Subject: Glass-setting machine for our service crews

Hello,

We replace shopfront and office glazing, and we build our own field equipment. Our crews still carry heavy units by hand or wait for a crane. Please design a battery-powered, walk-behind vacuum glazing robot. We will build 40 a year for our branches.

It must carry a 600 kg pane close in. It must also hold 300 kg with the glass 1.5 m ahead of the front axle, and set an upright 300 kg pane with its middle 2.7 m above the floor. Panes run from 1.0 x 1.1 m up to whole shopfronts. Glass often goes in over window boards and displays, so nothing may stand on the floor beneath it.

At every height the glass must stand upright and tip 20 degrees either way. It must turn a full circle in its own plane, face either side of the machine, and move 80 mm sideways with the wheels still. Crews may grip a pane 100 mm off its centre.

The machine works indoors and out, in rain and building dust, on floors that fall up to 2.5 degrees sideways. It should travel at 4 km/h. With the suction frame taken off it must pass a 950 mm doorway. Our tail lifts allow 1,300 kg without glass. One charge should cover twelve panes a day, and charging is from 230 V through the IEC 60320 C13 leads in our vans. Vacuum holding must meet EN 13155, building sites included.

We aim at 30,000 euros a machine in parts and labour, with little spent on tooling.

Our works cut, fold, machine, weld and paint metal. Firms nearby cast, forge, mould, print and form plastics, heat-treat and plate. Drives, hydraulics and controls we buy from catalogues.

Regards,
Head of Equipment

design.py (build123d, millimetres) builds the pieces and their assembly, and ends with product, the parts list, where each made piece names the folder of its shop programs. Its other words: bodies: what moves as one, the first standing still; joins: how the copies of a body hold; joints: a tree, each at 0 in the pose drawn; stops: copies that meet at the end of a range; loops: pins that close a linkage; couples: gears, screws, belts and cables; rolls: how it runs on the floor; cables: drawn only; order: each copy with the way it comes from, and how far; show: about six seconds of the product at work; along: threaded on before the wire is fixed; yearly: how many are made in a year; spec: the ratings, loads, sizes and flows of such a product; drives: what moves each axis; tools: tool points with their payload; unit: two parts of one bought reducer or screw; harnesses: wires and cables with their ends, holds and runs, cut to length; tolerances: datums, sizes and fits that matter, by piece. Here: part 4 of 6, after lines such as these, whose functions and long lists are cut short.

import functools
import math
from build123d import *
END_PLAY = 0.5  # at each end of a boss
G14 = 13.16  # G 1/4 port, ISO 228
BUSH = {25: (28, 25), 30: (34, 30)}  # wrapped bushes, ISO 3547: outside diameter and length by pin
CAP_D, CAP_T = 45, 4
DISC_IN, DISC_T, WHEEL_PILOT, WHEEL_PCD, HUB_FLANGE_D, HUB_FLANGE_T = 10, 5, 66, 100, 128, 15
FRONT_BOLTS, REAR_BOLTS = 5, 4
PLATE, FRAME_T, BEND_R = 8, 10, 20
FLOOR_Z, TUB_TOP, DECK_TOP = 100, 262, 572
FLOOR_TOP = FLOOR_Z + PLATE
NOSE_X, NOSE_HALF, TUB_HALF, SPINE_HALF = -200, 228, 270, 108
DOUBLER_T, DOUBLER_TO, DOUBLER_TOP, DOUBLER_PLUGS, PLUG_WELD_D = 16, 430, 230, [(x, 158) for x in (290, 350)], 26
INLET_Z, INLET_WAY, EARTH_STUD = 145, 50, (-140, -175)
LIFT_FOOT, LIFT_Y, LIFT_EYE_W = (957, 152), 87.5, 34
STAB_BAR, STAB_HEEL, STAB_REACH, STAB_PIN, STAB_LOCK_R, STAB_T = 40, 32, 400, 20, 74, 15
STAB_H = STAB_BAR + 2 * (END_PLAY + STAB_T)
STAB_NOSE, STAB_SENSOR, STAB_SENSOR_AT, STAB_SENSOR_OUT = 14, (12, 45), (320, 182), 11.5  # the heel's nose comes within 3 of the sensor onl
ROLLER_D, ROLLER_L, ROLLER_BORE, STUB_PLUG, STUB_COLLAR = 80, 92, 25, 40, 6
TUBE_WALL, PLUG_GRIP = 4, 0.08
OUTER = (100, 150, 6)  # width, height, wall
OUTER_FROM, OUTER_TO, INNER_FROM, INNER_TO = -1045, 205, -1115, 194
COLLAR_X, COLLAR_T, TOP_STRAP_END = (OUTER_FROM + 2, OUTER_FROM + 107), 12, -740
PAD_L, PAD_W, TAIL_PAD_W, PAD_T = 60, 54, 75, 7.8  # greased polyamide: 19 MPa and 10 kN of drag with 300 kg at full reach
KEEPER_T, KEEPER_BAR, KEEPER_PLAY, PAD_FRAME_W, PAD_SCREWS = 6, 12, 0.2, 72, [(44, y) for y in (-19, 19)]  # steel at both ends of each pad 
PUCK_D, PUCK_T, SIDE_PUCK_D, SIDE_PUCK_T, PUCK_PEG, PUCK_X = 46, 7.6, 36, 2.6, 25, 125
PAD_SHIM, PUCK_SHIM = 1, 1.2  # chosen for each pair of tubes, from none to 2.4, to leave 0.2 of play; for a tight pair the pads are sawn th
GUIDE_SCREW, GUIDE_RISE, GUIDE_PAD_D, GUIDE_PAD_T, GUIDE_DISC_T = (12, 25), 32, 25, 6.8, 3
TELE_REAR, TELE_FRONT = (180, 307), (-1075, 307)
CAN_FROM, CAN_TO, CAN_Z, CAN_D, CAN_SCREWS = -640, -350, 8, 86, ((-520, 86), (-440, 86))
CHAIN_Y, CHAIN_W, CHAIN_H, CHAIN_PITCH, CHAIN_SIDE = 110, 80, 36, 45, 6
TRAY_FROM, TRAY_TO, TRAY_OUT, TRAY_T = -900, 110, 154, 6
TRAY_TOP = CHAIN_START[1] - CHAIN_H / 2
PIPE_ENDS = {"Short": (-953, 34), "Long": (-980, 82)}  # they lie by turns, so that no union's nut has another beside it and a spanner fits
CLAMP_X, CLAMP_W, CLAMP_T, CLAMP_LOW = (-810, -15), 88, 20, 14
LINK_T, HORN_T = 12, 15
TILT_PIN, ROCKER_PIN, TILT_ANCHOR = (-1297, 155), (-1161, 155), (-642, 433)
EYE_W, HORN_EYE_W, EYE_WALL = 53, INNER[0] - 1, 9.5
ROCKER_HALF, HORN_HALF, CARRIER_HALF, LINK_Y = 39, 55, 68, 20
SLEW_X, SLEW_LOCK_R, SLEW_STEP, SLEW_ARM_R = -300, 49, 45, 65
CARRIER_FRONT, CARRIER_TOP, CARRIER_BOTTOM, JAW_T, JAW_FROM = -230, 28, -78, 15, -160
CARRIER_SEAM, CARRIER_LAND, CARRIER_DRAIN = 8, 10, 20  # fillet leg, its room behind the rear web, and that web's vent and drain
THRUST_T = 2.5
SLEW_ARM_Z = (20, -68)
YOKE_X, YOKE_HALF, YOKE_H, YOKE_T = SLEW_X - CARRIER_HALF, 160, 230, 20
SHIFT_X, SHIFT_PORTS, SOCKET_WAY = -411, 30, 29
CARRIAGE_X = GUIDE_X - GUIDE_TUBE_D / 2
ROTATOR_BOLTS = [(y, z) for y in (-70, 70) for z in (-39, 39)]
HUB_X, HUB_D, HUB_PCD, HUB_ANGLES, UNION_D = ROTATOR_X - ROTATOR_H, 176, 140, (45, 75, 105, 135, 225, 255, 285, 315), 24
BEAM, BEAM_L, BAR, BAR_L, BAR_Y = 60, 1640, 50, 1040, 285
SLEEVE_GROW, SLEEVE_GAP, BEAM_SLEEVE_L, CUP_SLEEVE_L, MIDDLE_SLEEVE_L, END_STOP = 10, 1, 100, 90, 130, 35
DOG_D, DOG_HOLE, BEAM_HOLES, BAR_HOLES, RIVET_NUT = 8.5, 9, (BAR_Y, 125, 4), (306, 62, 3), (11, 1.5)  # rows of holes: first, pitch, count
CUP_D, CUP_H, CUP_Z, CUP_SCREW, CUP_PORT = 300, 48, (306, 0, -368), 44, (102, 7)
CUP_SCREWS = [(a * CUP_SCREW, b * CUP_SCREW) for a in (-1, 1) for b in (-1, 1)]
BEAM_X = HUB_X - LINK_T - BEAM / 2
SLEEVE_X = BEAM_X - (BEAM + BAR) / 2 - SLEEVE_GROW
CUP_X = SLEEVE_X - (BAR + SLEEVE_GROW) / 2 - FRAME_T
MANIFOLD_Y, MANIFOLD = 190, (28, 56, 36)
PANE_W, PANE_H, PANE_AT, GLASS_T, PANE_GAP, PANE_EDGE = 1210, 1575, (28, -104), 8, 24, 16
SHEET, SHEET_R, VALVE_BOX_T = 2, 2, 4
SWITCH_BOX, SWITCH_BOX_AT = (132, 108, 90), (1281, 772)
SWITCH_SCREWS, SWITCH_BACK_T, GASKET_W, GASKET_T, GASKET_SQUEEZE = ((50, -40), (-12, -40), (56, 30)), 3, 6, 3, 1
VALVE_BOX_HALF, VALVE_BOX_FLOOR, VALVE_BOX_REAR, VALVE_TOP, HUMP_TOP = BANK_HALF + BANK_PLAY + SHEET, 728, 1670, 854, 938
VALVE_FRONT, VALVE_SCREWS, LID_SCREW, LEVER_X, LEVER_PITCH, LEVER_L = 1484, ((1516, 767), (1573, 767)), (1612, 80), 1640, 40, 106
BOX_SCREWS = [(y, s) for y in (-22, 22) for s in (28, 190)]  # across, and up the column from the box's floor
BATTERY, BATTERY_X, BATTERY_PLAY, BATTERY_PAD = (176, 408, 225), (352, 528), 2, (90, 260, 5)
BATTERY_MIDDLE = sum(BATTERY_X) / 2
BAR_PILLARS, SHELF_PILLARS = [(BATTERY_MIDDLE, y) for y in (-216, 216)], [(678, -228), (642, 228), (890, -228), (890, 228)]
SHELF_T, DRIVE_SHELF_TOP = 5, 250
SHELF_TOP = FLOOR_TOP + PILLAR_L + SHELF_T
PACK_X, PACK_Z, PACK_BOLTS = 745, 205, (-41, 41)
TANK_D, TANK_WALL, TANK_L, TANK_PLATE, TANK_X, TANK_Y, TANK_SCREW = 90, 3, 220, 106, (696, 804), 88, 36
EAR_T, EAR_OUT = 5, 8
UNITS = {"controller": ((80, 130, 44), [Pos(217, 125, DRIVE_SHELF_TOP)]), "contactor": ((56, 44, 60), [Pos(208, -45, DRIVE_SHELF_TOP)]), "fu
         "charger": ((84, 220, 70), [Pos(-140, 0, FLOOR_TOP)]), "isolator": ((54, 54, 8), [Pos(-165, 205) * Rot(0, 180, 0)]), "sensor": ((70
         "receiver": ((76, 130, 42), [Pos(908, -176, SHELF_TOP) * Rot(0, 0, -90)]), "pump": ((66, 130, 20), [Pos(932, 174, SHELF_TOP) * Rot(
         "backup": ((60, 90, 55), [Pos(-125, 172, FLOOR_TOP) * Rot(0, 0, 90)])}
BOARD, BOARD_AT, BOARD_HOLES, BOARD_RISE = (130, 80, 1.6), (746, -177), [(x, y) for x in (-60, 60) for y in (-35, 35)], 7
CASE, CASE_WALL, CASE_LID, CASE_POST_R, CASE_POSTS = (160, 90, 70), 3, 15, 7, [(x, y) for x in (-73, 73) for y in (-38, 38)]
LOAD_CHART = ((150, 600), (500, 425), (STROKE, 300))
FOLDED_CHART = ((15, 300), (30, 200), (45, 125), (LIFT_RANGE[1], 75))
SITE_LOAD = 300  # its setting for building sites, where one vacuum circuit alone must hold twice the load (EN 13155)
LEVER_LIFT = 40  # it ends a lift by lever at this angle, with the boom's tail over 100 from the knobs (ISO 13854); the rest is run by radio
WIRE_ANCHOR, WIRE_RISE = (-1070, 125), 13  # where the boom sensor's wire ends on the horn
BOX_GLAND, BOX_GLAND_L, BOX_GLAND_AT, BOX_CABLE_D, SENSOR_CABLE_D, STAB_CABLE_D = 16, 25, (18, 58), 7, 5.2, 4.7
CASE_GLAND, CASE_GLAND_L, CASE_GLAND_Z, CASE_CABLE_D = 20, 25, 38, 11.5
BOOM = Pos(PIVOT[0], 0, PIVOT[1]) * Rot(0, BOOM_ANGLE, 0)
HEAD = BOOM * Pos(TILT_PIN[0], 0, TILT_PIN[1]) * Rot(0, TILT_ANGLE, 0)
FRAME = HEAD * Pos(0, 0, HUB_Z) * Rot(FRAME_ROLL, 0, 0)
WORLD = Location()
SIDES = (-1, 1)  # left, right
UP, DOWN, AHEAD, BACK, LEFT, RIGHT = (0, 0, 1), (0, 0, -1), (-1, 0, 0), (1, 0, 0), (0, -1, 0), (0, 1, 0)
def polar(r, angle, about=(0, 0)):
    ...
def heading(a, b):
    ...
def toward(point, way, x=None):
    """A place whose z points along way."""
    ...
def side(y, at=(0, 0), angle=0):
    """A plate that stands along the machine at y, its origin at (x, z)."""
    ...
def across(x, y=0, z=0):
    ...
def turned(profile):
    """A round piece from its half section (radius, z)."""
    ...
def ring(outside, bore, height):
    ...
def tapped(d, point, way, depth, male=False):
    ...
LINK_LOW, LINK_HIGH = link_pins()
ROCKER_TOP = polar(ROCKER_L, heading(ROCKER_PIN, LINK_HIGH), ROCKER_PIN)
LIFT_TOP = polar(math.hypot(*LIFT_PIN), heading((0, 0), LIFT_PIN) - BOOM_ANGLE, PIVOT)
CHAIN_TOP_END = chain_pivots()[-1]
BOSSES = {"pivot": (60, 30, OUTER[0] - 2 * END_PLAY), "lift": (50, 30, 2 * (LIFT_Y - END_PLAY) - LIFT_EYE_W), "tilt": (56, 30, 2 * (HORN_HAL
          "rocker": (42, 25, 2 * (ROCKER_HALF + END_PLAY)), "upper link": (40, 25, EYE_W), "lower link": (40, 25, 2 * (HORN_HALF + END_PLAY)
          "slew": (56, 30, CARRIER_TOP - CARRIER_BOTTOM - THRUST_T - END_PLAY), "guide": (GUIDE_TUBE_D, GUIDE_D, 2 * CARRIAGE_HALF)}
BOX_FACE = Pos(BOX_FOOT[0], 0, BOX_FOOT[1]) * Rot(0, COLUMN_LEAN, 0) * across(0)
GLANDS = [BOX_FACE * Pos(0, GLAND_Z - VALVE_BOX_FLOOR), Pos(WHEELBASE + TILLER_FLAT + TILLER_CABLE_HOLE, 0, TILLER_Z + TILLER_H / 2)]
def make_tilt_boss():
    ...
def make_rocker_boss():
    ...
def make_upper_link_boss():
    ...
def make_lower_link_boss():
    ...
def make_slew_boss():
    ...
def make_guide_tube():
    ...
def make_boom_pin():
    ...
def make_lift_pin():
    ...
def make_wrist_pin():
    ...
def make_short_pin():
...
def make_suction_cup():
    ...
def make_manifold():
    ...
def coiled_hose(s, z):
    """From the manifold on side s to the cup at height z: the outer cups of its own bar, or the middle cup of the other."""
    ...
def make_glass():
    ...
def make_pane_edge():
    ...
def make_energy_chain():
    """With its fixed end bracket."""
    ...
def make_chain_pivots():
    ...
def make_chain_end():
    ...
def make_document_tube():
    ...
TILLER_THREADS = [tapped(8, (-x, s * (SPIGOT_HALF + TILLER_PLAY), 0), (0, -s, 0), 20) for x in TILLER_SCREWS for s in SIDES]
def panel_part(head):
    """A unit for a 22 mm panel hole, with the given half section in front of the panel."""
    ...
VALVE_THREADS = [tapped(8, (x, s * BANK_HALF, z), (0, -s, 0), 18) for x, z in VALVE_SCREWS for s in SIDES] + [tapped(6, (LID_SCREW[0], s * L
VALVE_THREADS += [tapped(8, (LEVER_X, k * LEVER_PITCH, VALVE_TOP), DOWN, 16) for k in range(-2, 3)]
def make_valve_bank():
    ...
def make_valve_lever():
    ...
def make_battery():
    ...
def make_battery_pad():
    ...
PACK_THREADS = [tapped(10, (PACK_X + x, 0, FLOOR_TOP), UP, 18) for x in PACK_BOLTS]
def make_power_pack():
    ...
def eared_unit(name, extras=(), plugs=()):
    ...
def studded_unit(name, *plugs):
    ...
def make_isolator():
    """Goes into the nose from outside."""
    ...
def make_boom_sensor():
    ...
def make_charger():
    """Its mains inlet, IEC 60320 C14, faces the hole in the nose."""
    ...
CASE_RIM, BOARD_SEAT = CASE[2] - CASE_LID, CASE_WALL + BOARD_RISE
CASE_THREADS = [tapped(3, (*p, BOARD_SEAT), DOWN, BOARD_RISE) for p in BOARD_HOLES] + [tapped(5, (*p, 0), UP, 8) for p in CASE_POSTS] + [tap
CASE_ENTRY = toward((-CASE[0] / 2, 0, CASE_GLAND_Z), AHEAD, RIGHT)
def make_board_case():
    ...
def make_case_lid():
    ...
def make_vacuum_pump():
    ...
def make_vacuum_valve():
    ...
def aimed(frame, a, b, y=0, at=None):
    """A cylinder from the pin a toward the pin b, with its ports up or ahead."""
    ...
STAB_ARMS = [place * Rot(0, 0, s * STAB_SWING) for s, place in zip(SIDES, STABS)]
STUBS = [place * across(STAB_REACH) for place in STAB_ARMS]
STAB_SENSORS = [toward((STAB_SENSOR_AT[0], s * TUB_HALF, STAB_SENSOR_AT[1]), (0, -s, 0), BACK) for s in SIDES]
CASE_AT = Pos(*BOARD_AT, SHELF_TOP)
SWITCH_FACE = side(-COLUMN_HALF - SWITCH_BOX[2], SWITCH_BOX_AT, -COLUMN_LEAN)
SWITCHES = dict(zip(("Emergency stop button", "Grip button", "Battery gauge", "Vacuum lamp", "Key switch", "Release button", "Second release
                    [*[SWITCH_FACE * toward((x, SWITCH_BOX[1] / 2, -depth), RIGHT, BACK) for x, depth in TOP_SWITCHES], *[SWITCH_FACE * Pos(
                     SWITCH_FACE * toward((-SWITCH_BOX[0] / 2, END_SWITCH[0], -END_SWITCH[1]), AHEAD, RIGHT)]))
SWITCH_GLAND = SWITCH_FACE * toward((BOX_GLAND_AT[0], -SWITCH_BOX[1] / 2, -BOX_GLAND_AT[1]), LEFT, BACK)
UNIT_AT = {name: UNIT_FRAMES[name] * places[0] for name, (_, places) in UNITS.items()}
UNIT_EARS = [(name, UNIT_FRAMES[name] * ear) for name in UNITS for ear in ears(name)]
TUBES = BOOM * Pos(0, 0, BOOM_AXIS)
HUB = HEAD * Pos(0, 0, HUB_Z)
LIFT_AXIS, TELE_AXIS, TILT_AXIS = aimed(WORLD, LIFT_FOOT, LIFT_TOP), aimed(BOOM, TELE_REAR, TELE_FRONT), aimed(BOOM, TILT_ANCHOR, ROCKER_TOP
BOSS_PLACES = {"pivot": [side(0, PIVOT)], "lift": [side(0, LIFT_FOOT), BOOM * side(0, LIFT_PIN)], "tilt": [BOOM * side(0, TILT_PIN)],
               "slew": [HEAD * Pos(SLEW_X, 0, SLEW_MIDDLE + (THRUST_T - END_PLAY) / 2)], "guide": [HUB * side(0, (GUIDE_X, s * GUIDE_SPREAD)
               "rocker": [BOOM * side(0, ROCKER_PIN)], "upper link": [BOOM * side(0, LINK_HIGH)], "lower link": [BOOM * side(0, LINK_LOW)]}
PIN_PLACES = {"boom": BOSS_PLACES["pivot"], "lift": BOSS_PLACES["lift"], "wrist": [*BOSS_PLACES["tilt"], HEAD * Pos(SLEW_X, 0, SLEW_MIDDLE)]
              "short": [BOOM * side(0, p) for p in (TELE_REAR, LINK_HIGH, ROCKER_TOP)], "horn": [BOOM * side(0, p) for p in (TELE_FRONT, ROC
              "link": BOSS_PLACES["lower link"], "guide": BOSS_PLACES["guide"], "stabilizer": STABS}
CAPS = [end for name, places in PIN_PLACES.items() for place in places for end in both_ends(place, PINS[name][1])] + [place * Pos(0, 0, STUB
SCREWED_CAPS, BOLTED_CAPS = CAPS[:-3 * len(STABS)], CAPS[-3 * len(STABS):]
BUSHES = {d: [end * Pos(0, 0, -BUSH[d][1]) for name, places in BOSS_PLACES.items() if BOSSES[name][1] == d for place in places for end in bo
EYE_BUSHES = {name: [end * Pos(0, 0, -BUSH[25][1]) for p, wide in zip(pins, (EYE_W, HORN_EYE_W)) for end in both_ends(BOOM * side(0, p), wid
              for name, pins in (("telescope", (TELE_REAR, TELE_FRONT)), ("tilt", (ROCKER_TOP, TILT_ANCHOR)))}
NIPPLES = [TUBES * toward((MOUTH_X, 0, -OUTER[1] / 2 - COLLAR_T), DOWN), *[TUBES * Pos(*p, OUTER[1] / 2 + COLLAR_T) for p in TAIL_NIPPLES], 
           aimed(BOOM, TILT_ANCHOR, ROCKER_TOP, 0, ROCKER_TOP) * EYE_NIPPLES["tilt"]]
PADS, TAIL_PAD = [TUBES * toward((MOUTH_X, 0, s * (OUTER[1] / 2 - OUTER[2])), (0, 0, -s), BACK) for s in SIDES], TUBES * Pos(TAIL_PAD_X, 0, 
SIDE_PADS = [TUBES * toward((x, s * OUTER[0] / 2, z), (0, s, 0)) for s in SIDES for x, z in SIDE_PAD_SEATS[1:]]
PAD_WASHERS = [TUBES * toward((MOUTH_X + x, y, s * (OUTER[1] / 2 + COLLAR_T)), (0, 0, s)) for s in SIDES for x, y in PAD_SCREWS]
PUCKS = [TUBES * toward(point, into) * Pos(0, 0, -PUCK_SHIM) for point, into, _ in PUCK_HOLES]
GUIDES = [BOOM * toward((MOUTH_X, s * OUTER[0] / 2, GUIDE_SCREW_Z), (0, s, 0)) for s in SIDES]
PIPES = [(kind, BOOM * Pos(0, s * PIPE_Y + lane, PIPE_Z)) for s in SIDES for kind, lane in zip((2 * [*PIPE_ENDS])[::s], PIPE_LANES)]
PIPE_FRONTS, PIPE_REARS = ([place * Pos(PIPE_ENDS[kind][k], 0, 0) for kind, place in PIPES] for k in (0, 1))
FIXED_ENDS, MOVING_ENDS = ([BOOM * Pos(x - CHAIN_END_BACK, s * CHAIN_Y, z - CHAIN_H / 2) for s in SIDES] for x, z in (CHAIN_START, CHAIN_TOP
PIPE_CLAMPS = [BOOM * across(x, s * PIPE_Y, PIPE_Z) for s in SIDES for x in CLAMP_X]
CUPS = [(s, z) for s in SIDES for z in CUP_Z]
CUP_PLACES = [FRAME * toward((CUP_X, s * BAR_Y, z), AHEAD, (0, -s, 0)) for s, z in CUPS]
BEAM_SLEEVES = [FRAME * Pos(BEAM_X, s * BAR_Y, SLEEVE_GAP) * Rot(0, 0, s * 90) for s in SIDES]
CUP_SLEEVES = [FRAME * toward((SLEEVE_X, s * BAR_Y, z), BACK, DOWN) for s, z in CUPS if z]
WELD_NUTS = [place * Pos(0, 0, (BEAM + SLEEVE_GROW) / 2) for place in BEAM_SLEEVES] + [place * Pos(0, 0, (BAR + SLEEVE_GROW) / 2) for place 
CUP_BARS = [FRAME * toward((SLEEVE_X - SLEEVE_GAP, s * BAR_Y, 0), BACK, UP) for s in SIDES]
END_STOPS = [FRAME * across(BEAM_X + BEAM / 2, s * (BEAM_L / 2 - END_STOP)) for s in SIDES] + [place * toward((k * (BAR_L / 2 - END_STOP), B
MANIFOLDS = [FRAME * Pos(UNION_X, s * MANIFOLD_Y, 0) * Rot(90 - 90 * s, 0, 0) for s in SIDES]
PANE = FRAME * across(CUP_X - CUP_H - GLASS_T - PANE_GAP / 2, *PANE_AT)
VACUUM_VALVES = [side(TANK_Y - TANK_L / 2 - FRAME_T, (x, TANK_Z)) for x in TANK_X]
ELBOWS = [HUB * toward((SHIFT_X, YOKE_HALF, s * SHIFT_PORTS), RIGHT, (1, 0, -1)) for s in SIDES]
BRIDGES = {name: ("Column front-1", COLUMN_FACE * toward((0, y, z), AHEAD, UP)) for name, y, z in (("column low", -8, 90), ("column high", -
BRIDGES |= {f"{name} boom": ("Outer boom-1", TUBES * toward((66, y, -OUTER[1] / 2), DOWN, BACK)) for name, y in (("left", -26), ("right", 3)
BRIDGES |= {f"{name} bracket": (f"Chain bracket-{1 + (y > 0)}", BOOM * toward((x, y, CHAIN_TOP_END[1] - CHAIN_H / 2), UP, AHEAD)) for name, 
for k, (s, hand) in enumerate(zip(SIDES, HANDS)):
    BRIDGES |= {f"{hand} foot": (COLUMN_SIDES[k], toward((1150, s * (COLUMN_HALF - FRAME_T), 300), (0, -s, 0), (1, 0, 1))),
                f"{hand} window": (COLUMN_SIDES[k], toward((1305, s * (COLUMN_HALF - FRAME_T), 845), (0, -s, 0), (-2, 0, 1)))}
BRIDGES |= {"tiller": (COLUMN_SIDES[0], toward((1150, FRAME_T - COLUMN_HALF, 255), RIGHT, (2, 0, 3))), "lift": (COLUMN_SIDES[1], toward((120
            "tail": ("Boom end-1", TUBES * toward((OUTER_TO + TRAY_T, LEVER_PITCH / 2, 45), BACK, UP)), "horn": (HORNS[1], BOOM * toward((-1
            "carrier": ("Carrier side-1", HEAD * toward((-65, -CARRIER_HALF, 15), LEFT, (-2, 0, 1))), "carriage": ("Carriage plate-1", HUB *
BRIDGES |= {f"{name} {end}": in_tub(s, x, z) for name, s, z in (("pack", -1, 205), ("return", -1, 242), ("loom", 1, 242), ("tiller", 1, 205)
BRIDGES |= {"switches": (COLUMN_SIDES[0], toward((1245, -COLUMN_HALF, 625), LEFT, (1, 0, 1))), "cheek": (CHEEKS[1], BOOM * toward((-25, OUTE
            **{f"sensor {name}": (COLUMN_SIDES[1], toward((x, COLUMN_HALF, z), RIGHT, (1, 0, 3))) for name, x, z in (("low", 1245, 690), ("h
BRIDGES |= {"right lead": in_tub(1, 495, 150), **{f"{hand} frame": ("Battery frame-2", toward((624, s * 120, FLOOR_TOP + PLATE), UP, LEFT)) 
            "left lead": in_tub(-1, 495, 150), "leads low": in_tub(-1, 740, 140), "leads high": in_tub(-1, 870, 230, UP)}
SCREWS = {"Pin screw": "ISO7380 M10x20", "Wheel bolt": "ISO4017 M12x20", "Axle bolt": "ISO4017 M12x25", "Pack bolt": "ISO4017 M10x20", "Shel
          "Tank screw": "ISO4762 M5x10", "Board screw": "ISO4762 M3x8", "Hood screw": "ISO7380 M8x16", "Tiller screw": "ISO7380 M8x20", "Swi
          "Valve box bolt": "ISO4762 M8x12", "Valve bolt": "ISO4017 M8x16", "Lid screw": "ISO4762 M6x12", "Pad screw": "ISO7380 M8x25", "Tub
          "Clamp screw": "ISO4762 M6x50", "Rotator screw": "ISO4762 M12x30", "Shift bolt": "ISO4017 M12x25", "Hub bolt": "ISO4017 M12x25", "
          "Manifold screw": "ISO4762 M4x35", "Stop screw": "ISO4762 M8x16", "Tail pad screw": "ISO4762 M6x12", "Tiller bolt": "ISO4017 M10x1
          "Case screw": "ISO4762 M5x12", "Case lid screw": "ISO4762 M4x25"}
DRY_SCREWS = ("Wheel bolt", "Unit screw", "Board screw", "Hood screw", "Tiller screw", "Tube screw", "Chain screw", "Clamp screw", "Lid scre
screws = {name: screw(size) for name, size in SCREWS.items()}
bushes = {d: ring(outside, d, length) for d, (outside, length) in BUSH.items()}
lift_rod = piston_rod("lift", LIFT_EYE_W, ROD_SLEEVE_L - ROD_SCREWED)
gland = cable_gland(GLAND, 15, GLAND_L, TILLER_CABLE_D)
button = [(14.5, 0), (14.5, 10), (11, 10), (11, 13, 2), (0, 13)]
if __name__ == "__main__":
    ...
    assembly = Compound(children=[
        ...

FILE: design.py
        *[place * Pos(0, 0, STUB_COLLAR + END_PLAY) * make_roller() for place in STUBS],  # Roller
        *[place * Pos(STAB_LOCK_R, 0, STAB_H / 2) * make_lock_pin() for place in STAB_ARMS],  # Lock pin
        *[place * Pos(0, 0, STAB_SENSOR[1] / 2 - STAB_SENSOR_OUT) * round_bar(*STAB_SENSOR) for place in STAB_SENSORS],  # Stabilizer sensor
        *[place * Pos(0, 0, PLATE + DOUBLER_T) * nut(STAB_SENSOR[0], 17, 4) for place in STAB_SENSORS],  # Sensor nut
        HEAD * Pos(SLEW_X + SLEW_LOCK_R, 0, CARRIER_TOP + JAW_T) * make_slew_lock_pin(),  # Slew lock pin-1
        *[Pos(x, 0, FLOOR_TOP) * make_battery() for x in BATTERY_X],  # Battery
        WORLD * make_power_pack(),  # Power pack-1
        *[toward((PACK_X + x, 0, FLOOR_Z), DOWN) * screws["Pack bolt"] for x in PACK_BOLTS],  # Pack bolt
        Pos(0, 0, SHELF_TOP - SHELF_T / 2) * make_shelf(),  # Shelf-1
        Pos(BATTERY_MIDDLE, 0, SHELF_TOP - SHELF_T / 2) * make_battery_bar(),  # Battery bar-1
        Pos(BATTERY_MIDDLE, 0, SHELF_TOP - SHELF_T) * make_battery_pad(),  # Battery pad-1
        *[Pos(*p, SHELF_TOP) * screws["Shelf screw"] for p in BAR_PILLARS + SHELF_PILLARS],  # Shelf screw
        UNIT_AT["controller"] * studded_unit("controller", "tiller"),  # Traction controller-1
        UNIT_AT["receiver"] * eared_unit("receiver", plugs=("receiver", "coils", "spools", "reach", "stabilizers")),  # Radio receiver-1
        UNIT_AT["contactor"] * studded_unit("contactor"),  # Contactor-1
        UNIT_AT["fuse"] * studded_unit("fuse"),  # Fuse box-1
        *[place * make_vacuum_pump() for place in UNITS["pump"][1]],  # Vacuum pump
        UNIT_AT["isolator"] * make_isolator(),  # Battery isolator-1
        UNIT_AT["sensor"] * make_boom_sensor(),  # Boom sensor-1
        BOOM * toward((WIRE_ANCHOR[0], HORN_HALF, WIRE_ANCHOR[1]), RIGHT) * make_wire_anchor(),  # Wire anchor-1
        UNIT_AT["charger"] * make_charger(),  # Charger-1
        UNIT_AT["backup"] * eared_unit("backup", plugs=("backup", )),  # Alarm battery-1
        toward((NOSE_X, 0, INLET_Z), AHEAD) * make_inlet_cap(),  # Inlet cap-1
        Pos(*EARTH_STUD, FLOOR_TOP) * turned([(0, 0), (7, 0), (7, EAR_T), (3, EAR_T), (3, 20), (0, 20)]),  # Earth stud-1
        *[place * Pos(0, 0, EAR_T) * screws["Unit screw"] for _, place in UNIT_EARS],  # Unit screw
        *[side(TANK_Y + TANK_L / 2, (x, TANK_Z)) * make_tank_shell() for x in TANK_X],  # Tank shell
        *[side(y, (x, TANK_Z)) * make_tank_end() for x, y in TANK_ENDS],  # Tank end
        *[toward((*p, SHELF_TOP - SHELF_T), DOWN) * screws["Tank screw"] for p in TANK_SCREWS],  # Tank screw
        *[toward((x, TANK_Y + TANK_L / 2 + FRAME_T, TANK_Z), RIGHT) * make_tank_plug() for x in TANK_X],  # Tank plug
        *[place * make_vacuum_valve() for place in VACUUM_VALVES],  # Vacuum valve
        CASE_AT * make_board_case(),  # Board case-1
        *[toward((*p, SHELF_TOP - SHELF_T), DOWN) * screws["Case screw"] for p in CASE_FEET],  # Case screw
        CASE_AT * CASE_ENTRY * cable_gland(CASE_GLAND, 24, CASE_GLAND_L, CASE_CABLE_D),  # Case gland-1
        CASE_AT * CASE_ENTRY * Pos(0, 0, -CASE_WALL - 5) * nut(CASE_GLAND, 26, 5),  # Case gland nut-1
        CASE_AT * Pos(0, 0, CASE[2]) * Rot(180, 0, 0) * make_case_lid(),  # Case lid-1
        *[CASE_AT * Pos(*p, CASE[2]) * screws["Case lid screw"] for p in CASE_POSTS],  # Case lid screw
        CASE_AT * Pos(0, 0, BOARD_SEAT) * Rot(0, 0, 180) * make_vacuum_board(),  # Vacuum board-1
        *[CASE_AT * Pos(*p, BOARD_SEAT + BOARD[2]) * screws["Board screw"] for p in BOARD_HOLES],  # Board screw
        SWITCH_FACE * make_switch_box(),  # Switch box-1
        SWITCH_FACE * across((SHEET - SWITCH_BOX[0]) / 2) * make_switch_box_front(),  # Switch box front-1
        SWITCH_FACE * across((SWITCH_BOX[0] - SHEET) / 2) * make_switch_box_rear(),  # Switch box rear-1
        SWITCH_FACE * Pos(0, 0, SWITCH_BACK_T / 2 - SWITCH_BOX[2]) * make_switch_box_back(),  # Switch box back-1
        SWITCH_FACE * Pos(0, 0, SWITCH_BACK_T + GASKET_T / 2 - SWITCH_BOX[2]) * make_switch_box_gasket(),  # Switch box gasket-1
        SWITCH_GLAND * cable_gland(BOX_GLAND, 19, BOX_GLAND_L, BOX_CABLE_D),  # Box gland-1
        SWITCH_GLAND * Pos(0, 0, -SHEET - 5) * nut(BOX_GLAND, 22, 5),  # Gland nut-1
        *[SWITCH_FACE * Pos(*p) * screws["Switch box screw"] for p in SWITCH_SCREWS],  # Switch box screw
        *[SWITCH_FACE * Pos(*p, SWITCH_BACK_T - SWITCH_BOX[2]) * make_switch_box_spacer() for p in SWITCH_SCREWS],  # Switch box spacer
        SWITCHES["Emergency stop button"] * panel_part([(14.5, 0), (14.5, 11), (9, 11), (9, 20), (20, 20), (20, 36, 9), (0, 36)]),  # Emergency stop button-1
        SWITCHES["Grip button"] * panel_part(button),  # Grip button-1
        SWITCHES["Battery gauge"] * panel_part([(18, 0), (18, 6, 2), (0, 6)]),  # Battery gauge-1
        SWITCHES["Key switch"] * panel_part([(14.5, 0), (14.5, 6), (8, 8), (8, 12), (0, 12)]),  # Key switch-1
        SWITCHES["Release button"] * panel_part(button),  # Release button-1
        SWITCHES["Second release button"] * panel_part(button),  # Second release button-1
        SWITCHES["Vacuum lamp"] * panel_part([(14.5, 0), (14.5, 4), (12, 4), (12, 14, 6), (0, 14)]),  # Vacuum lamp-1
        BEACON * panel_part([(22, 0), (22, 6), (20, 6), (19, 22, 8), (0, 22)]),  # Alarm beacon-1
        *[place * Pos(0, 0, -SHEET - 6) * ring(29, 22, 6) for place in (*SWITCHES.values(), *GAUGES, BEACON)],  # Panel nut
        WORLD * make_valve_box(),  # Valve box-1
        *[side(s * (VALVE_BOX_HALF - SHEET / 2)) * make_valve_box_side() for s in SIDES],  # Valve box side
        WORLD * make_valve_box_lid(),  # Valve box lid-1
        *[BOX_FACE * Pos(*p, VALVE_BOX_T) * screws["Valve box bolt"] for p in BOX_SCREWS],  # Valve box bolt
        WORLD * make_valve_bank(),  # Valve bank-1
        *[Pos(LEVER_X, k * LEVER_PITCH, VALVE_TOP) * make_valve_lever() for k in range(-2, 3)],  # Valve lever
        *[toward((x, s * VALVE_BOX_HALF, z), (0, s, 0)) * screws["Valve bolt"] for s in SIDES for x, z in VALVE_SCREWS],  # Valve bolt
        *[Pos(LID_SCREW[0], s * LID_SCREW[1], VALVE_TOP + SHEET) * screws["Lid screw"] for s in SIDES],  # Lid screw
        *[place * panel_part([(24, 0), (24, 20, 2), (20, 20), (20, 17), (0, 17)]) for place in GAUGES],  # Vacuum gauge
        *[aimed(WORLD, LIFT_FOOT, LIFT_TOP, s * LIFT_Y) * make_lift_barrel() for s in SIDES],  # Lift cylinder barrel
        LIFT_AXIS * make_lift_valve(),  # Lift valve-1
        *[aimed(WORLD, LIFT_FOOT, LIFT_TOP, s * LIFT_Y, LIFT_TOP) * lift_rod for s in SIDES],  # Lift cylinder rod
        *[aimed(WORLD, LIFT_FOOT, LIFT_TOP, s * LIFT_Y, LIFT_TOP) * make_lift_rod_end() for s in SIDES],  # Lift rod end
        TUBES * make_outer_boom(),  # Outer boom-1
        BOOM * side(-(OUTER[0] + FRAME_T) / 2) * make_boom_cheek(),  # Boom cheek-1
        BOOM * side((OUTER[0] + FRAME_T) / 2) * make_right_boom_cheek(),  # Right boom cheek-1
        *[BOOM * side(s * (OUTER[0] + COLLAR_T) / 2) * make_mouth_plate() for s in SIDES],  # Mouth plate
        TUBES * Pos(0, 0, -(OUTER[1] + COLLAR_T) / 2) * make_lower_mouth_strap(),  # Lower mouth strap-1
        TUBES * Pos(0, 0, (OUTER[1] + COLLAR_T) / 2) * make_upper_mouth_strap(),  # Upper mouth strap-1
        TUBES * across(OUTER_TO + TRAY_T / 2) * make_boom_end(),  # Boom end-1
        *[BOOM * side(s * (ROCKER_HALF - LINK_T / 2)) * make_cylinder_lug() for s in SIDES],  # Cylinder lug
        *[BOOM * Pos(0, 0, TRAY_TOP - TRAY_T / 2) * Rot(90 - 90 * s, 0, 0) * make_chain_tray() for s in SIDES],  # Chain tray
        *[place * Pos(0, 0, PAD_SHIM / 2) * make_pad_shim() for place in PADS],  # Pad shim
        *[place * Pos(0, 0, PAD_SHIM + PAD_T / 2) * make_wear_pad() for place in PADS],  # Wear pad
        *[place * Pos(0, 0, KEEPER_T / 2) * make_pad_frame() for place in PADS],  # Pad frame
        TAIL_PAD * Pos(0, 0, PAD_SHIM / 2) * make_tail_shim(),  # Tail shim-1
        TAIL_PAD * Pos(0, 0, PAD_SHIM + PAD_T / 2) * make_tail_pad(),  # Tail pad-1
        TAIL_PAD * screws["Tail pad screw"],  # Tail pad screw-1
        TAIL_PAD * Pos(-PAD_L / 2 - 2 * KEEPER_PLAY, 0, KEEPER_T / 2) * make_tail_keeper(),  # Tail keeper-1
        *[place * make_side_pad() for place in SIDE_PADS],  # Side pad
        *[place * ring(16, 8.4, 1.6) for place in PAD_WASHERS],  # Pad washer
        *[place * Pos(0, 0, 1.6) * screws["Pad screw"] for place in PAD_WASHERS],  # Pad screw
        *[place * Pos(0, 0, -GUIDE_DISC_T) * make_guide_pad() for place in GUIDES],  # Guide pad
        *[place * make_guide_disc() for place in GUIDES],  # Guide disc
        *[place * Pos(0, 0, GUIDE_SCREW[1] / 2) * make_guide_screw() for place in GUIDES],  # Guide screw
        *[place * Pos(0, 0, COLLAR_T) * nut(12, 18, 6) for place in GUIDES],  # Guide nut
        BOOM * make_document_tube(),  # Document tube-1
        *[BOOM * toward((x, s * (OUTER[0] / 2 + FRAME_T), z), (0, s, 0)) * screws["Tube screw"] for s in SIDES for x, z in CAN_SCREWS],  # Tube screw
        *[place * across(PIPE_ENDS[kind][0]) * make_short_boom_pipe() for kind, place in PIPES if kind == "Short"],  # Short boom pipe
        *[place * across(PIPE_ENDS[kind][0]) * make_long_boom_pipe() for kind, place in PIPES if kind == "Long"],  # Long boom pipe
        *[place * make_return_union() for place in PIPE_FRONTS],  # Return union
        *[place * make_pipe_union() for place in PIPE_REARS],  # Pipe union
        *[place * make_pipe_saddle() for place in PIPE_CLAMPS],  # Pipe saddle
        *[place * make_pipe_clamp() for place in PIPE_CLAMPS],  # Pipe clamp
        *[place * toward((0, -CLAMP_LOW, 0), LEFT) * screws["Clamp screw"] for place in PIPE_CLAMPS],  # Clamp screw
        *[BOOM * side(s * CHAIN_Y) * make_energy_chain() for s in SIDES],  # Energy chain
        *[BOOM * side(s * CHAIN_Y) * make_chain_pivots() for s in SIDES],  # Chain pivots
        *[place * make_chain_end() for place in MOVING_ENDS],  # Chain end
        *[place * toward((0, 0, -TRAY_T), DOWN) * screws["Chain screw"] for place in FIXED_ENDS + MOVING_ENDS],  # Chain screw
        TELE_AXIS * greased("telescope", barrel("telescope")),  # Telescope cylinder barrel-1
        TELE_AXIS * make_telescope_valve(),  # Telescope valve-1
        aimed(BOOM, TELE_REAR, TELE_FRONT, 0, TELE_FRONT) * piston_rod("telescope", HORN_EYE_W),  # Telescope cylinder rod-1
        TUBES * make_inner_boom(),  # Inner boom-1
        TUBES * across(INNER_TO + TRAY_T / 2) * make_inner_boom_end(),  # Inner boom end-1
        *[place * ring(35, PUCK_PEG, PUCK_SHIM) for place in PUCKS],  # Puck shim
        PUCKS[0] * make_wear_puck(),  # Wear puck-1
        *[place * make_side_puck() for place in PUCKS[1:]],  # Side puck
        BOOM * side(HORN_T / 2 - HORN_HALF) * make_horn_plate(),  # Horn plate-1
        BOOM * side(HORN_HALF - HORN_T / 2) * make_right_horn_plate(),  # Right horn plate-1
        BOSS_PLACES["tilt"][0] * make_tilt_boss(),  # Tilt boss-1
        *[BOOM * Pos(0, 0, CHAIN_TOP_END[1] - (CHAIN_H + TRAY_T) / 2) * Rot(90 - 90 * s, 0, 0) * make_chain_bracket() for s in SIDES],  # Chain bracket
        TILT_AXIS * barrel("tilt"),  # Tilt cylinder barrel-1
        TILT_AXIS * make_tilt_valve(),  # Tilt valve-1
        aimed(BOOM, TILT_ANCHOR, ROCKER_TOP, 0, ROCKER_TOP) * greased("tilt", piston_rod("tilt", EYE_W)),  # Tilt cylinder rod-1
        *[BOOM * side(s * (ROCKER_HALF - LINK_T / 2), ROCKER_PIN, heading(ROCKER_PIN, ROCKER_TOP)) * make_rocker_plate() for s in SIDES],  # Rocker plate
        BOSS_PLACES["rocker"][0] * make_rocker_boss(),  # Rocker boss-1
        *[BOOM * side(s * LINK_Y, LINK_LOW, heading(LINK_LOW, LINK_HIGH)) * make_link_plate() for s in SIDES],  # Link plate
        BOSS_PLACES["upper link"][0] * make_upper_link_boss(),  # Upper link boss-1
        BOSS_PLACES["lower link"][0] * make_lower_link_boss(),  # Lower link boss-1
        *[HEAD * side(s * (CARRIER_HALF - LINK_T / 2)) * make_carrier_side() for s in SIDES],  # Carrier side
        HEAD * across(CARRIER_FRONT + FRAME_T / 2) * make_carrier_web(),  # Carrier web-1
        HEAD * across(JAW_FROM - CARRIER_LAND - FRAME_T / 2) * make_rear_carrier_web(),  # Rear carrier web-1
        *[HEAD * Pos(0, 0, z) * make_slew_lug() for z in (CARRIER_BOTTOM - JAW_T / 2, CARRIER_TOP + JAW_T / 2)],  # Slew lug
        HEAD * Pos(SLEW_X, 0, CARRIER_BOTTOM) * ring(54, 30.5, THRUST_T),  # Thrust washer-1
        BOSS_PLACES["slew"][0] * make_slew_boss(),  # Slew boss-1
        *[HEAD * Pos(SLEW_X, 0, z) * make_index_plate() for z in SLEW_ARM_Z],  # Index plate
        HUB * across(YOKE_X - YOKE_T / 2) * make_yoke_back(),  # Yoke back-1
        *[HUB * side(s * (YOKE_HALF + LINK_T / 2)) * make_yoke_end() for s in SIDES],  # Yoke end
        HUB * Pos(SHIFT_X, 0, 0) * make_shift_barrel(),  # Shift cylinder barrel-1
        HUB * Pos(SHIFT_X, 0, 0) * make_shift_rod(),  # Shift cylinder rod-1
        HUB * toward((SHIFT_X, SHIFT_TIP - LINK_T, 0), LEFT) * screws["Shift bolt"],  # Shift bolt-1
        HUB * toward((SHIFT_X, YOKE_HALF + LINK_T, 0), RIGHT) * screws["Shift bolt"],  # Shift bolt-2
        *[place * make_guide_tube() for place in BOSS_PLACES["guide"]],  # Guide tube
        HUB * across(CARRIAGE_X - JAW_T / 2) * make_carriage_plate(),  # Carriage plate-1
        HUB * side(SHIFT_TIP - LINK_T / 2) * make_shift_lug(),  # Shift lug-1
        HUB * make_rotator_housing(),  # Rotator housing-1
        HUB * make_rotator_motor(),  # Rotator motor-1
        HUB * make_rotator_worm(),  # Rotator worm-1

        FRAME * make_rotator_ring(),  # Rotator ring-1
        *[HUB * across(CARRIAGE_X, *p) * screws["Rotator screw"] for p in ROTATOR_BOLTS],  # Rotator screw
        FRAME * across(HUB_X - LINK_T / 2) * make_hub_plate(),  # Hub plate-1
        *[FRAME * toward((HUB_X - LINK_T, *polar(HUB_PCD / 2, a)), AHEAD) * screws["Hub bolt"] for a in HUB_ANGLES],  # Hub bolt
        FRAME * across(BEAM_X) * make_crossbeam(),  # Crossbeam-1
        *[place * make_beam_sleeve() for place in BEAM_SLEEVES],  # Beam sleeve
        *[FRAME * toward((SLEEVE_X, s * BAR_Y, 0), BACK, UP) * make_middle_sleeve() for s in SIDES],  # Middle sleeve
        *[place * make_cup_bar() for place in CUP_BARS],  # Cup bar
        *[place * make_cup_sleeve() for place in CUP_SLEEVES],  # Cup sleeve
        *[place * nut(12, 19, 10) for place in WELD_NUTS],  # Weld nut
        *[place * Pos(0, 0, 20 - TUBE_WALL - 2 * SLEEVE_GAP) * make_clamp_lever() for place in WELD_NUTS],  # Clamp lever
        *[FRAME * across(CUP_X + FRAME_T / 2, s * BAR_Y, z) * make_cup_mount() for s, z in CUPS],  # Cup mount
        *[place * make_cup_back() for place in CUP_PLACES],  # Cup back
        *[place * make_suction_cup() for place in CUP_PLACES],  # Suction cup
        *[FRAME * across(CUP_X + FRAME_T, s * BAR_Y + a, z + b) * screws["Cup screw"] for s, z in CUPS for a, b in CUP_SCREWS],  # Cup screw
        *[place * make_rivet_nut() for place in END_STOPS],  # Rivet nut
        *[place * Pos(0, 0, RIVET_NUT[1]) * screws["Stop screw"] for place in END_STOPS],  # Stop screw
        *[FRAME * toward((BEAM_X, s * BEAM_L / 2, 0), (0, s, 0), UP) * tube_plug(BEAM) for s in SIDES],  # Beam plug
        *[place * toward((k * BAR_L / 2, 0, 0), (k, 0, 0), UP) * tube_plug(BAR) for place in CUP_BARS for k in SIDES],  # Bar plug
        *[place * make_manifold() for place in MANIFOLDS],  # Vacuum manifold
        *[place * toward((-MANIFOLD[0] / 2, k * MANIFOLD_SCREW, 10 * k), AHEAD) * screws["Manifold screw"] for place in MANIFOLDS for k in SIDES],  # Manifold screw
        FRAME * coiled_hose(-1, CUP_Z[0]),  # Upper red hose-1
        FRAME * coiled_hose(-1, CUP_Z[1]),  # Middle red hose-1
        FRAME * coiled_hose(-1, CUP_Z[2]),  # Lower red hose-1
        FRAME * coiled_hose(1, CUP_Z[0]),  # Upper blue hose-1
        FRAME * coiled_hose(1, CUP_Z[1]),  # Middle blue hose-1
        FRAME * coiled_hose(1, CUP_Z[2]),  # Lower blue hose-1
        *[PANE * Pos(0, 0, -s * (PANE_GAP + GLASS_T) / 2) * make_glass() for s in SIDES],  # Glass
        PANE * make_pane_edge(),  # Pane edge-1
        *[place * Rot(90, 0, 0) * make_tie_bridge() for _, place in BRIDGES.values()],  # Tie bridge
        *[place * gland for place in GLANDS],  # Cable gland
        *[place * make_port_elbow() for place in ELBOWS],  # Port elbow
        PIN_PLACES["boom"][0] * make_boom_pin(),  # Boom pin-1
        *[place * make_lift_pin() for place in PIN_PLACES["lift"]],  # Lift pin
        *[place * make_wrist_pin() for place in PIN_PLACES["wrist"]],  # Wrist pin
        *[place * make_short_pin() for place in PIN_PLACES["short"]],  # Short pin
        *[place * make_horn_pin() for place in PIN_PLACES["horn"]],  # Horn pin
        PIN_PLACES["link"][0] * make_link_pin(),  # Link pin-1
        *[place * make_stabilizer_pin() for place in PIN_PLACES["stabilizer"]],  # Stabilizer pin
        *[place * make_guide_rod() for place in PIN_PLACES["guide"]],  # Guide rod
        *[place * make_pin_cap() for place in CAPS],  # Pin cap
        *[place * Pos(0, 0, CAP_T) * screws["Pin screw"] for place in SCREWED_CAPS],  # Pin screw
        *[place * Pos(0, 0, CAP_T) * screws["Stabilizer bolt"] for place in BOLTED_CAPS],  # Stabilizer bolt
        *[place * Pos(0, 0, CAP_T) * hexagon_cap(16, 26, 16) for place in BOLTED_CAPS],  # Bolt cap
        *[place * bushes[30] for place in BUSHES[30]],  # Large bush
        *[place * bushes[25] for place in BUSHES[25]],  # Small bush
        *[side(s * LIFT_Y + BUSH[30][1] / 2, p) * bushes[30] for p in (LIFT_FOOT, LIFT_TOP) for s in SIDES],  # Lift eye bush
        *[place * bushes[25] for place in EYE_BUSHES["telescope"]],  # Telescope eye bush
        *[place * bushes[25] for place in EYE_BUSHES["tilt"]],  # Tilt eye bush
        *[place * make_grease_nipple() for place in NIPPLES],  # Grease nipple
        *[place * make_nipple_cap() for place in NIPPLES],  # Nipple cap
    ])


def spot(place, *point):
    return [round(v, 3) for v in (place * Pos(*point or (0, 0, 0))).position]


def way(place, direction=UP):
    return [round(v, 6) for v in (place * Pos(direction)).position - place.position]


def copies(name, first, last=None):
    return [f"{name}-{k}" for k in range(first if last else 1, (last or first) + 1)]


def every(count, *names):
    return [copy for name in names for copy in copies(name, count)]


def put(names, direction=UP, frame=WORLD, travel=1500):
    return {"put": [names] if isinstance(names, str) else names, "from": way(frame, direction), "travel": travel}


def put_round(names, *moves):
    return {"put": [names] if isinstance(names, str) else names, "path": [list(move) for move in moves]}


def from_both_sides(name, each=1, first=1, frame=WORLD, travel=900):
    return [put(copies(name, first + k * each, first + (k + 1) * each - 1), (0, s, 0), frame, travel) for k, s in enumerate(SIDES)]


def group(name, first, *steps):
    return {"group": name, "steps": [{"put": [first] if isinstance(first, str) else first}, *steps]}


PIN_COPIES = {f"{name.capitalize()} {'rod' if name == 'guide' else 'pin'}-{k + 1}": place for name, places in PIN_PLACES.items() for k, place in enumerate(places)}
BOSS_COPIES = {d: {f"{name.capitalize()} {'tube' if name == 'guide' else 'boss'}-{k + 1}": place for name, places in BOSS_PLACES.items() if BOSSES[name][1] == d for k, place in enumerate(places)} for d in BUSH}
PIPE_COPIES = [f"{kind} boom pipe-{k // 2 + 1}" for k, (kind, _) in enumerate(PIPES)]


def cap_and_screw(k):
    bolt = k - len(SCREWED_CAPS)
    return [f"Pin cap-{k}", *([f"Stabilizer bolt-{bolt}", f"Bolt cap-{bolt}"] if bolt > 0 else [f"Pin screw-{k}"])]


def capped(*pins):
    """Pins with their caps and screws."""
    return [name for p in pins for k in [2 * list(PIN_COPIES).index(p)] for name in (p, *cap_and_screw(k + 1), *cap_and_screw(k + 2))]


def pinning(p):
    return [put(name, UP if 2 * k < len(capped(p)) else DOWN, PIN_COPIES[p], 30 if k else 360) for k, name in enumerate(capped(p))]


def bushed(b):
    """A boss with its two bushes."""
    d = 30 if b in BOSS_COPIES[30] else 25
    k = 2 * list(BOSS_COPIES[d]).index(b)
    return [b, *copies("Large bush" if d == 30 else "Small bush", k + 1, k + 2)]


def bushing(b):
    return [put(name, direction, (BOSS_COPIES[25] | BOSS_COPIES[30])[b], 40) for name, direction in zip(bushed(b)[1:], (UP, DOWN))]


def greasing(*nipples):
    return [put(f"{name}-{k}", UP, NIPPLES[k - 1], 20) for k in nipples for name in ("Grease nipple", "Nipple cap")]


def bridges(*hosts):
    return [f"Tie bridge-{k}" for k, (host, _) in enumerate(BRIDGES.values(), 1) if host.startswith(hosts)]


def bridged(host):
    """A plate or tube with its tie bridges welded on."""
    return group(host, host, *[put(f"Tie bridge-{k}", UP, place) for k, (on, place) in enumerate(BRIDGES.values(), 1) if on == host])


def unit_screws(*names):
    return [f"Unit screw-{k}" for k, (name, _) in enumerate(UNIT_EARS, 1) if name in names]


def joined(how, first, *others):
    return [[first, other, how] for other in others]


def made(material, finish, *names):
    return {name: {"folder": name.lower().replace(" ", "_"), "material": material, "finish": finish} for name in names}


def bought(what, material, finish, grams=None, threads=None, **more):
    return {"bought": what, "material": material, "finish": finish, **({"grams": grams} if grams else {}), **({"threads": threads} if threads else {}), **more}


def hinge(name, on, moves, place, axis=UP, span=None, **more):
    return {"name": name, "type": "hinge", "on": on, "moves": moves, "at": spot(place), "axis": way(place, axis), **({"range": list(span)} if span else {}), **more}


def slide(name, on, moves, place, axis, span, **more):
    return hinge(name, on, moves, place, axis, span, **more) | {"type": "slide"}


def ram_range(name, a, b):
    *_, shut, stroke, _ = CYLINDERS[name]
    return shut - math.dist(a, b), shut + stroke - math.dist(a, b)


S355, ANTHRACITE, BLACK, ORANGE, ZINC = "structural steel S355", "#2b3442 paint", "#121216 paint", "#ff7408", "zinc steel"
TRANSAXLE = "transaxle with DC motor 24 V 1.2 kW, differential gearbox 40:1 giving 200 N m, Hall encoder, spring brake, 1600 kg"
WHEEL_BEARING = "BEARING 6205 2RS C3"
LIFT_RAMS = "twin hydraulic cylinder 55/30 x 368 with counterbalance valve, emergency lowering knob and pressure transducer 4 to 20 mA, bushed eyes for 30 mm pins, 210 bar"
TELE_RAM = f"hydraulic cylinder 55/40 x 1000 with double counterbalance valve, front port turned {TELE_PORT_TURN} degrees to the right, bushed eyes for 25 mm pins, 210 bar"
TILT_RAM = "hydraulic cylinder 70/30 x 328 with double counterbalance valve, bushed eyes for 25 mm pins, 210 bar"
SHIFT_RAM = "hydraulic cylinder 32/20 x 100 with double pilot check valve, 210 bar"
ROTATOR = "slewing drive: worm gearbox 62:1, four-point bearing 170 mm, hydraulic orbital motor 50 cm3, two-way vacuum rotary union"
TILLER_UNIT = "tiller head 24 V with throttle, belly switch and horn"
VALVE_UNIT = "five-section hydraulic valve bank with hand levers, spool position sensors, normally open dump valve, port relief valves and 24 V proportional solenoids, G 1/4, 210 bar"
CHAIN_UNIT = "energy chain 68 x 25, pitch 45, radius 73, 30 links, end brackets with clamps for four 8 mm hoses"
CUP_UNIT = "vacuum suction cup 300 mm for glass, on an aluminium plate, with 8 mm push-in elbow"
CASE_UNIT = "sealed enclosure 160 x 90 x 70, IP66, with lid seal, membrane vent, M20 entry and brass inserts"
BUSH_STRIP = "mild steel strip with sintered bronze and PTFE lining"
PANEL_THREAD = [tapped(22, (0, 0, 0), DOWN, 14, True)]
COILS = [f"{level} {colour} hose" for colour in ("red", "blue") for level in ("Upper", "Middle", "Lower")]
OUTER_CUPS = [k + 1 for k, (_, z) in enumerate(CUPS) if z]
TILLER_PARTS = ["Tiller head-1", *copies("Throttle", 2), "Belly button-1", *copies("Tiller button", 4)]
STRAPS = ["Lower mouth strap-1", "Upper mouth strap-1"]
ROTATOR_PARTS = ["Rotator housing-1", "Rotator motor-1", "Rotator worm-1", "Rotator ring-1"]

pieces = {
    **made(S355, ANTHRACITE, "Floor", "Left tub side", "Right tub side", "Nose plate", "Bulkhead", "Tub gusset", "Spine", "Wheel arch", "Tail plate", "Deck", "Left column side", "Column side", "Column front", "Column back",
           "Pivot boss", "Lift boss", "Kingpin housing", "Stop peg", "Battery frame", "Upper stabilizer plate", "Lower stabilizer plate", "Outer boom", "Boom cheek", "Mouth plate", "Boom end",
           "Lower mouth strap", "Upper mouth strap", "Cylinder lug", "Chain tray", "Stabilizer gusset", "Right boom cheek", "Pillar", "Drive shelf", "Battery bar", "Cross member", "Tub doubler", "Ballast key"),
    **made(S355, BLACK, "Kingpin", "Rear axle", "Tiller hub", "Tiller", "Inner boom", "Inner boom end", "Horn plate", "Tilt boss", "Chain bracket", "Rocker plate", "Rocker boss", "Link plate", "Upper link boss",
           "Lower link boss", "Carrier side", "Carrier web", "Rear carrier web", "Slew lug", "Slew boss", "Index plate", "Yoke back", "Yoke end", "Guide tube", "Carriage plate", "Shift lug", "Hub plate", "Crossbeam",
           "Beam sleeve", "Middle sleeve", "Cup bar", "Cup sleeve", "Cup mount", "Tank shell", "Tank end", "Tie bridge", "Tiller tab", "Right horn plate", "Tail keeper"),
    **made(S355, ZINC, "Stabilizer arm", "Roller stub", "Pin cap", "Rear hub", "Axle washer", "Guide disc", "Pad frame"),
    **made("steel DC01", ZINC, "Pad shim", "Tail shim"),
    **made("mild steel S235", ZINC, "Ballast plate", "Inner ballast plate", "Shelf", "Short boom pipe", "Long boom pipe", "Bearing spacer", "Switch box spacer"),
    **made("steel DC01", ANTHRACITE, "Switch box", "Switch box front", "Switch box rear", "Switch box back"),
    **made("mild steel S235", BLACK, "Valve box"),
    **made("steel DC01", BLACK, "Valve box side", "Valve box lid"),
    **made("alloy steel 42CrMo4", ZINC, "Boom pin", "Lift pin", "Wrist pin", "Short pin", "Horn pin", "Link pin", "Stabilizer pin", "Ballast peg"),
    **made("alloy steel 42CrMo4", "chrome", "Guide rod"),
    **made("ASA", ORANGE + " plastic", "Hood"),
    **made("PA12", ORANGE + " paint", "Left mudguard", "Right mudguard"),
    **made("aluminium 6061-T6", "aluminium", "Hood lug"),
    **made("acetal (POM)", "black plastic", "Roller", "Wear puck", "Side puck"),
    **made("PA6", "black plastic", "Wear pad", "Tail pad", "Guide pad", "Side pad"),
    **made("FR4", "green plastic", "Vacuum board"),
    **{name: {"bought": size + " thread lock" * (name not in DRY_SCREWS), "finish": ZINC} for name, size in SCREWS.items()},
    "Lock nut": {"bought": "ISO7040 M20", "finish": ZINC},
    "Wheel bearing outer ring": bought(WHEEL_BEARING, "bearing steel 100Cr6", "ground steel", 100),
    "Wheel bearing inner ring": bought(WHEEL_BEARING, "bearing steel 100Cr6", "ground steel", 30),
    "Weld nut": bought("weld nut M12, unplated", "mild steel", BLACK, threads=[tapped(12, (0, 0, 0), UP, 10)]),
    "Kingpin washer": bought("large washer ISO 7093, 21 x 60 x 4", "steel", ZINC),
    "Peg washer": bought("plain washer for a 25 mm pin, 44 x 4", "steel", ZINC),
    "Key": bought("parallel key DIN6885 A 12 x 8 x 50", "steel C45", "steel"),
    "Kingpin bearing cup": bought("taper roller bearing 32008, 40 x 68 x 19", "bearing steel 100Cr6", "ground steel", 89),
    "Kingpin bearing cone": bought("taper roller bearing 32008, 40 x 68 x 19", "bearing steel 100Cr6", "ground steel", 181),
    "Large bush": bought("wrapped composite bush 30 x 34 x 30", BUSH_STRIP, "bronze", 45),
    "Small bush": bought("wrapped composite bush 25 x 28 x 25", BUSH_STRIP, "bronze", 23),
    **{f"{name} eye bush": bought(ram, BUSH_STRIP, "bronze", grams) for name, ram, grams in (("Lift", LIFT_RAMS, 45), ("Telescope", TELE_RAM, 23), ("Tilt", TILT_RAM, 23))},
    "Grease nipple": bought("straight grease nipple M6 x 1, DIN 71412", "steel", ZINC, 3, [tapped(6, (0, 0, 0), DOWN, 5.5, True)]),
    "Nipple cap": bought("dust cap for a grease nipple", "polyethylene", "yellow plastic"),
    "Nut cap": bought("push-on cap for an M20 nut", "polyethylene", "black plastic"),
    "Bolt cap": bought("push-on cap for an M10 hexagon head", "polyethylene", "black plastic"),
    "Pad washer": {"bought": "ISO7089 M8", "finish": ZINC},
    "Puck shim": bought("shim ring DIN 988, 25 x 35, chosen to suit", "steel", "steel"),
    "Return union": bought("hydraulic elbow union 10L, ISO 8434-1, with cutting ring and swept DN 4 hose tail", "steel", ZINC),
    "Pipe union": bought("straight hydraulic union 10L, ISO 8434-1, with cutting ring and DN 4 hose tail", "steel", ZINC),
    "Thrust washer": bought("bronze thrust washer 30 x 54 x 2.5", "bronze", "bronze"),
    "Guide screw": bought("brass set screw M12 x 25, flat point", "brass", "brass", threads=[tapped(12, (0, 0, GUIDE_SCREW[1] / 2), DOWN, GUIDE_SCREW[1], True)]),
    "Guide nut": {"bought": "ISO4035 M12", "finish": ZINC},
    "Kingpin seal": bought("Nilos ring for bearing 32008", "steel", ZINC, 6),
    "Slew lock pin": bought("self-locking ball lock pin 16 x 140 with push button", "stainless steel 1.4542, hardened", "stainless", 330),
    "Lock pin": bought("self-locking ball lock pin 12 x 65 with L handle", "stainless steel 1.4542, hardened", "stainless", 110),
    "Rivet nut": bought("blind rivet nut M8, knurled, for a 4 mm wall", "steel", ZINC, threads=[tapped(8, (0, 0, RIVET_NUT[1]), DOWN, 16.5)]),
    "Earth stud": bought("earthing weld stud M6 with nut, masked for coating", "mild steel", "steel"),
    "Inlet cap": bought("blanking grommet for a 50 mm hole in 8 mm plate", "rubber EPDM", "black rubber"),
    "Linch pin": bought("linch pin 6 x 42 with spring ring clip", "mild steel", ZINC, 14),
    "Linch ring": bought("linch pin 6 x 42 with spring ring clip", "spring steel", ZINC, 5, flexible=True),
    "Clamp lever": bought("adjustable clamping lever, steel screw M12 x 20 with dog point, lever 92 mm, zinc", "zinc die casting", BLACK, 205, [tapped(12, (0, 0, 0), DOWN, 20, True)]),
    "Pipe saddle": bought("pipe clip base for four 10 mm pipes, DIN 3015", "PP", "black plastic"),
    "Pipe clamp": bought("pipe clip for four 10 mm pipes, DIN 3015", "PP", "black plastic"),
    "Cable gland": {"bought": "GLAND M12", "finish": "black plastic"},
    "Box gland": {"bought": "GLAND M16", "finish": "black plastic"},
    "Gland nut": bought("lock nut M16 x 1.5 for a cable gland", "PA6", "black plastic", threads=[tapped(BOX_GLAND, (0, 0, 0), UP, 5) | {"pitch": 1.5}]),
    "Case gland": bought("cable gland M20 x 1.5, IP68, for 7 to 13 mm", "PA6", "black plastic", threads=[tapped(CASE_GLAND, (0, 0, 0), DOWN, 8, True) | {"pitch": 1.5}]),
    "Case gland nut": bought("lock nut M20 x 1.5 for a cable gland", "PA6", "black plastic", threads=[tapped(CASE_GLAND, (0, 0, 0), UP, 5) | {"pitch": 1.5}]),
    "Board case": bought(CASE_UNIT, "PC", "light grey plastic", threads=CASE_THREADS),
    "Case lid": bought(CASE_UNIT, "PC", "light grey plastic"),
    "Stabilizer sensor": bought("inductive proximity sensor M12 x 1, range 4 mm, 24 V, PNP normally open, IP67, with 2 m lead", "brass", "stainless", 30,
                                [tapped(STAB_SENSOR[0], (0, 0, STAB_SENSOR[1] / 2), DOWN, STAB_SENSOR[1], True) | {"pitch": 1}]),
    "Sensor nut": bought("thin lock nut M12 x 1", "brass", "stainless", threads=[tapped(STAB_SENSOR[0], (0, 0, 0), UP, 4) | {"pitch": 1}]),
    "Switch box gasket": bought("self-adhesive EPDM foam strip 6 x 3", "foam", "black rubber"),
    "Port elbow": bought("hydraulic stud adaptor G 1/4 to 10L, ISO 8434-1, with swivel elbow and DN 4 hose tail", "steel", ZINC, threads=[tapped(G14, (0, 0, 0), DOWN, 8, True)]),
    "Beam plug": bought("ribbed tube end plug 60 x 60 x 4", "polyethylene", "black plastic"),
    "Bar plug": bought("ribbed tube end plug 50 x 50 x 4", "polyethylene", "black plastic"),
    "Tank plug": bought("screw plug G 1/4 with seal", "brass", "brass", threads=[tapped(G14, (0, 0, 0), DOWN, 8, True)]),
    "Panel nut": bought("round panel nut M22 x 1.5", "PA6", "grey plastic", threads=[tapped(22, (0, 0, 0), UP, 6)]),
    **{f"{end} {part}": bought(f"pneumatic wheel 16 x 6.50-8, block tread, {bolts} bolts, {rating}", material, finish, grams)
       for end, bolts, rating, masses in (("Front", FRONT_BOLTS, "14 ply, 1250 kg at 6 km/h", (7200, 4300)), ("Rear", REAR_BOLTS, "800 kg", (5200, 3800)))  # a slewed 600 kg pane puts 1050 kg on one front wheel
       for part, material, finish, grams in zip(("tyre", "rim"), ("rubber", "steel"), ("black rubber", "#b9bcc6 paint"), masses)},
    "Transaxle": bought(TRANSAXLE, "steel", "black paint", 34000, AXLE_THREADS),
    "Half shaft": bought(TRANSAXLE, "steel", "blackened steel", 3400, [tapped(12, (*polar(WHEEL_PCD / 2, 360 * k / FRONT_BOLTS), DISC_IN), DOWN, HUB_FLANGE_T) for k in range(FRONT_BOLTS)]),
    "Tiller head": bought(TILLER_UNIT, "PA6-GF30", "#5d6270 plastic", 1300, TILLER_THREADS),
    "Throttle": bought(TILLER_UNIT, "PA6", ORANGE + " plastic", 30),
    "Tiller button": bought(TILLER_UNIT, "PA6", ORANGE + " plastic", 4),
    "Belly button": bought(TILLER_UNIT, "PA6", "#d01c28 plastic", 60),
    "Battery": bought("sealed lead-acid battery 12 V 120 Ah, M8 terminals", "ABS", "dark grey plastic", 35000),
    "Battery pad": bought("self-adhesive EPDM foam strip 90 x 8, drawn squeezed", "foam", "black rubber"),
    "Power pack": bought("hydraulic power pack 24 V 2 kW, 4.5 L/min, 210 bar relief valve, 6 L tank, return filter, start relay", "steel", "grey paint", 20000, PACK_THREADS),
    "Traction controller": bought("traction motor controller 24 V 150 A with brake output and charger inhibit input", "aluminium", "aluminium", 800),
    "Radio receiver": bought("radio remote receiver and valve driver 24 V, short-circuit-proof 1.5 A outputs on a supply of their own, with load moment limiter set to " + ", ".join(f"{kg} kg at {mm} mm" for mm, kg in LOAD_CHART)
                             + "; with a stabilizer folded " + ", ".join(f"{kg} kg to {angle} degrees" for angle, kg in FOLDED_CHART) + f"; site setting {SITE_LOAD} kg; lift by lever to {LEVER_LIFT} degrees"
                             + "; as a set with its paired transmitter for five proportional functions and stop", "ABS", "yellow plastic", 480),  # the operator carries the transmitter
    "Alarm battery": bought("sealed back-up supply 24 V with NiMH battery 1.2 Ah, charger, change-over diodes and 1 A output fuse", "ABS", "dark grey plastic", 650),
    "Boom sensor": bought("draw-wire length and angle sensor 2.5 m, 24 V, two outputs 4 to 20 mA, IP67", "aluminium", "black paint", 650),
    "Wire anchor": bought("ball stud DIN 71803 C 13, M8", "steel", ZINC, threads=[tapped(8, (0, 0, 0), DOWN, 12, True)]),
    "Battery isolator": bought("battery isolator switch 24 V 250 A, M8 studs, IP67", "PA6", "black plastic", 260),
    "Contactor": bought("main contactor 24 V 200 A with coil suppressor", "PA6", "black plastic", 450),
    "Fuse box": bought("fuse box 24 V: bolt-down fuse 125 A, separate bus with blade fuses two 15 A, three 5 A and 2 A, plug-in relay 30 A with coil suppressor, negative bus", "PA6", "black plastic", 340),
    "Vacuum pump": bought("diaphragm vacuum pump 24 V 50 W, 30 L/min, -80 kPa", "aluminium", "aluminium", 1400),
    "Charger": bought("sealed battery charger 24 V 12 A with fused output, drive inhibit contact, fused and earthed mains inlet", "aluminium", "aluminium", 2000),
    "Vacuum valve": bought("vacuum valve unit 24 V: check valve, filter, pump switch on at -70 and off at -75 kPa, watch switch closed beyond -65 kPa, latching grip and release valve with a dry contact closed on grip, G 1/4",
                           "aluminium", "aluminium", 500, [tapped(G14, (0, 0, 0), DOWN, 9, True)]),
    "Emergency stop button": bought("compact mushroom emergency stop switch, 22 mm, 1 NC, 24 V 6 A", "PA6", "red plastic", 45, PANEL_THREAD),
    "Grip button": bought("push button 22 mm, green, 1 NO", "PA6", "green plastic", 25, PANEL_THREAD),
    **{name: bought("guarded push button 22 mm, black, 1 NO", "PA6", "black plastic", 25, PANEL_THREAD) for name in ("Release button", "Second release button")},
    "Vacuum lamp": bought("LED pilot lamp 24 V, 22 mm, green", "PC", "green plastic", 20, PANEL_THREAD),
    "Alarm beacon": bought("flashing LED beacon with 100 dB buzzer 24 V, red, two isolated inputs, for a 22 mm hole", "PC", "red plastic", 60, PANEL_THREAD),
    "Key switch": bought("compact key switch, 22 mm, 1 NO, 24 V 6 A", "PA6", "black plastic", 45, PANEL_THREAD),
    "Battery gauge": bought("battery gauge 24 V, 22 mm", "PC", "grey plastic", 20, PANEL_THREAD),
    "Vacuum gauge": bought("panel vacuum gauge 48 mm, -1 to 0 bar, 4 mm push-in", "steel", "black paint", 90, PANEL_THREAD),
    "Valve bank": bought(VALVE_UNIT, "cast iron", "black paint", 14000, VALVE_THREADS),
    "Valve lever": bought(VALVE_UNIT, "steel", "black plastic", 80, [tapped(8, (0, 0, 0), DOWN, 12, True)]),
    "Lift cylinder barrel": bought(LIFT_RAMS, "steel", BLACK, 4600, port_threads("lift")),
    "Lift cylinder rod": bought(LIFT_RAMS, "steel, hard chromed", "chrome", 3400, ROD_THREADS[0]),
    "Lift rod end": bought(LIFT_RAMS, "steel", BLACK, 2700, ROD_THREADS[1]),
    "Lift valve": bought(LIFT_RAMS, "steel", ZINC, 2000, LIFT_VALVE_THREADS),
    "Telescope cylinder barrel": bought(TELE_RAM, "steel", BLACK, 7600, port_threads("telescope") + EYE_THREADS["telescope"]),
    "Telescope cylinder rod": bought(TELE_RAM, "steel, hard chromed", "chrome", 12700),
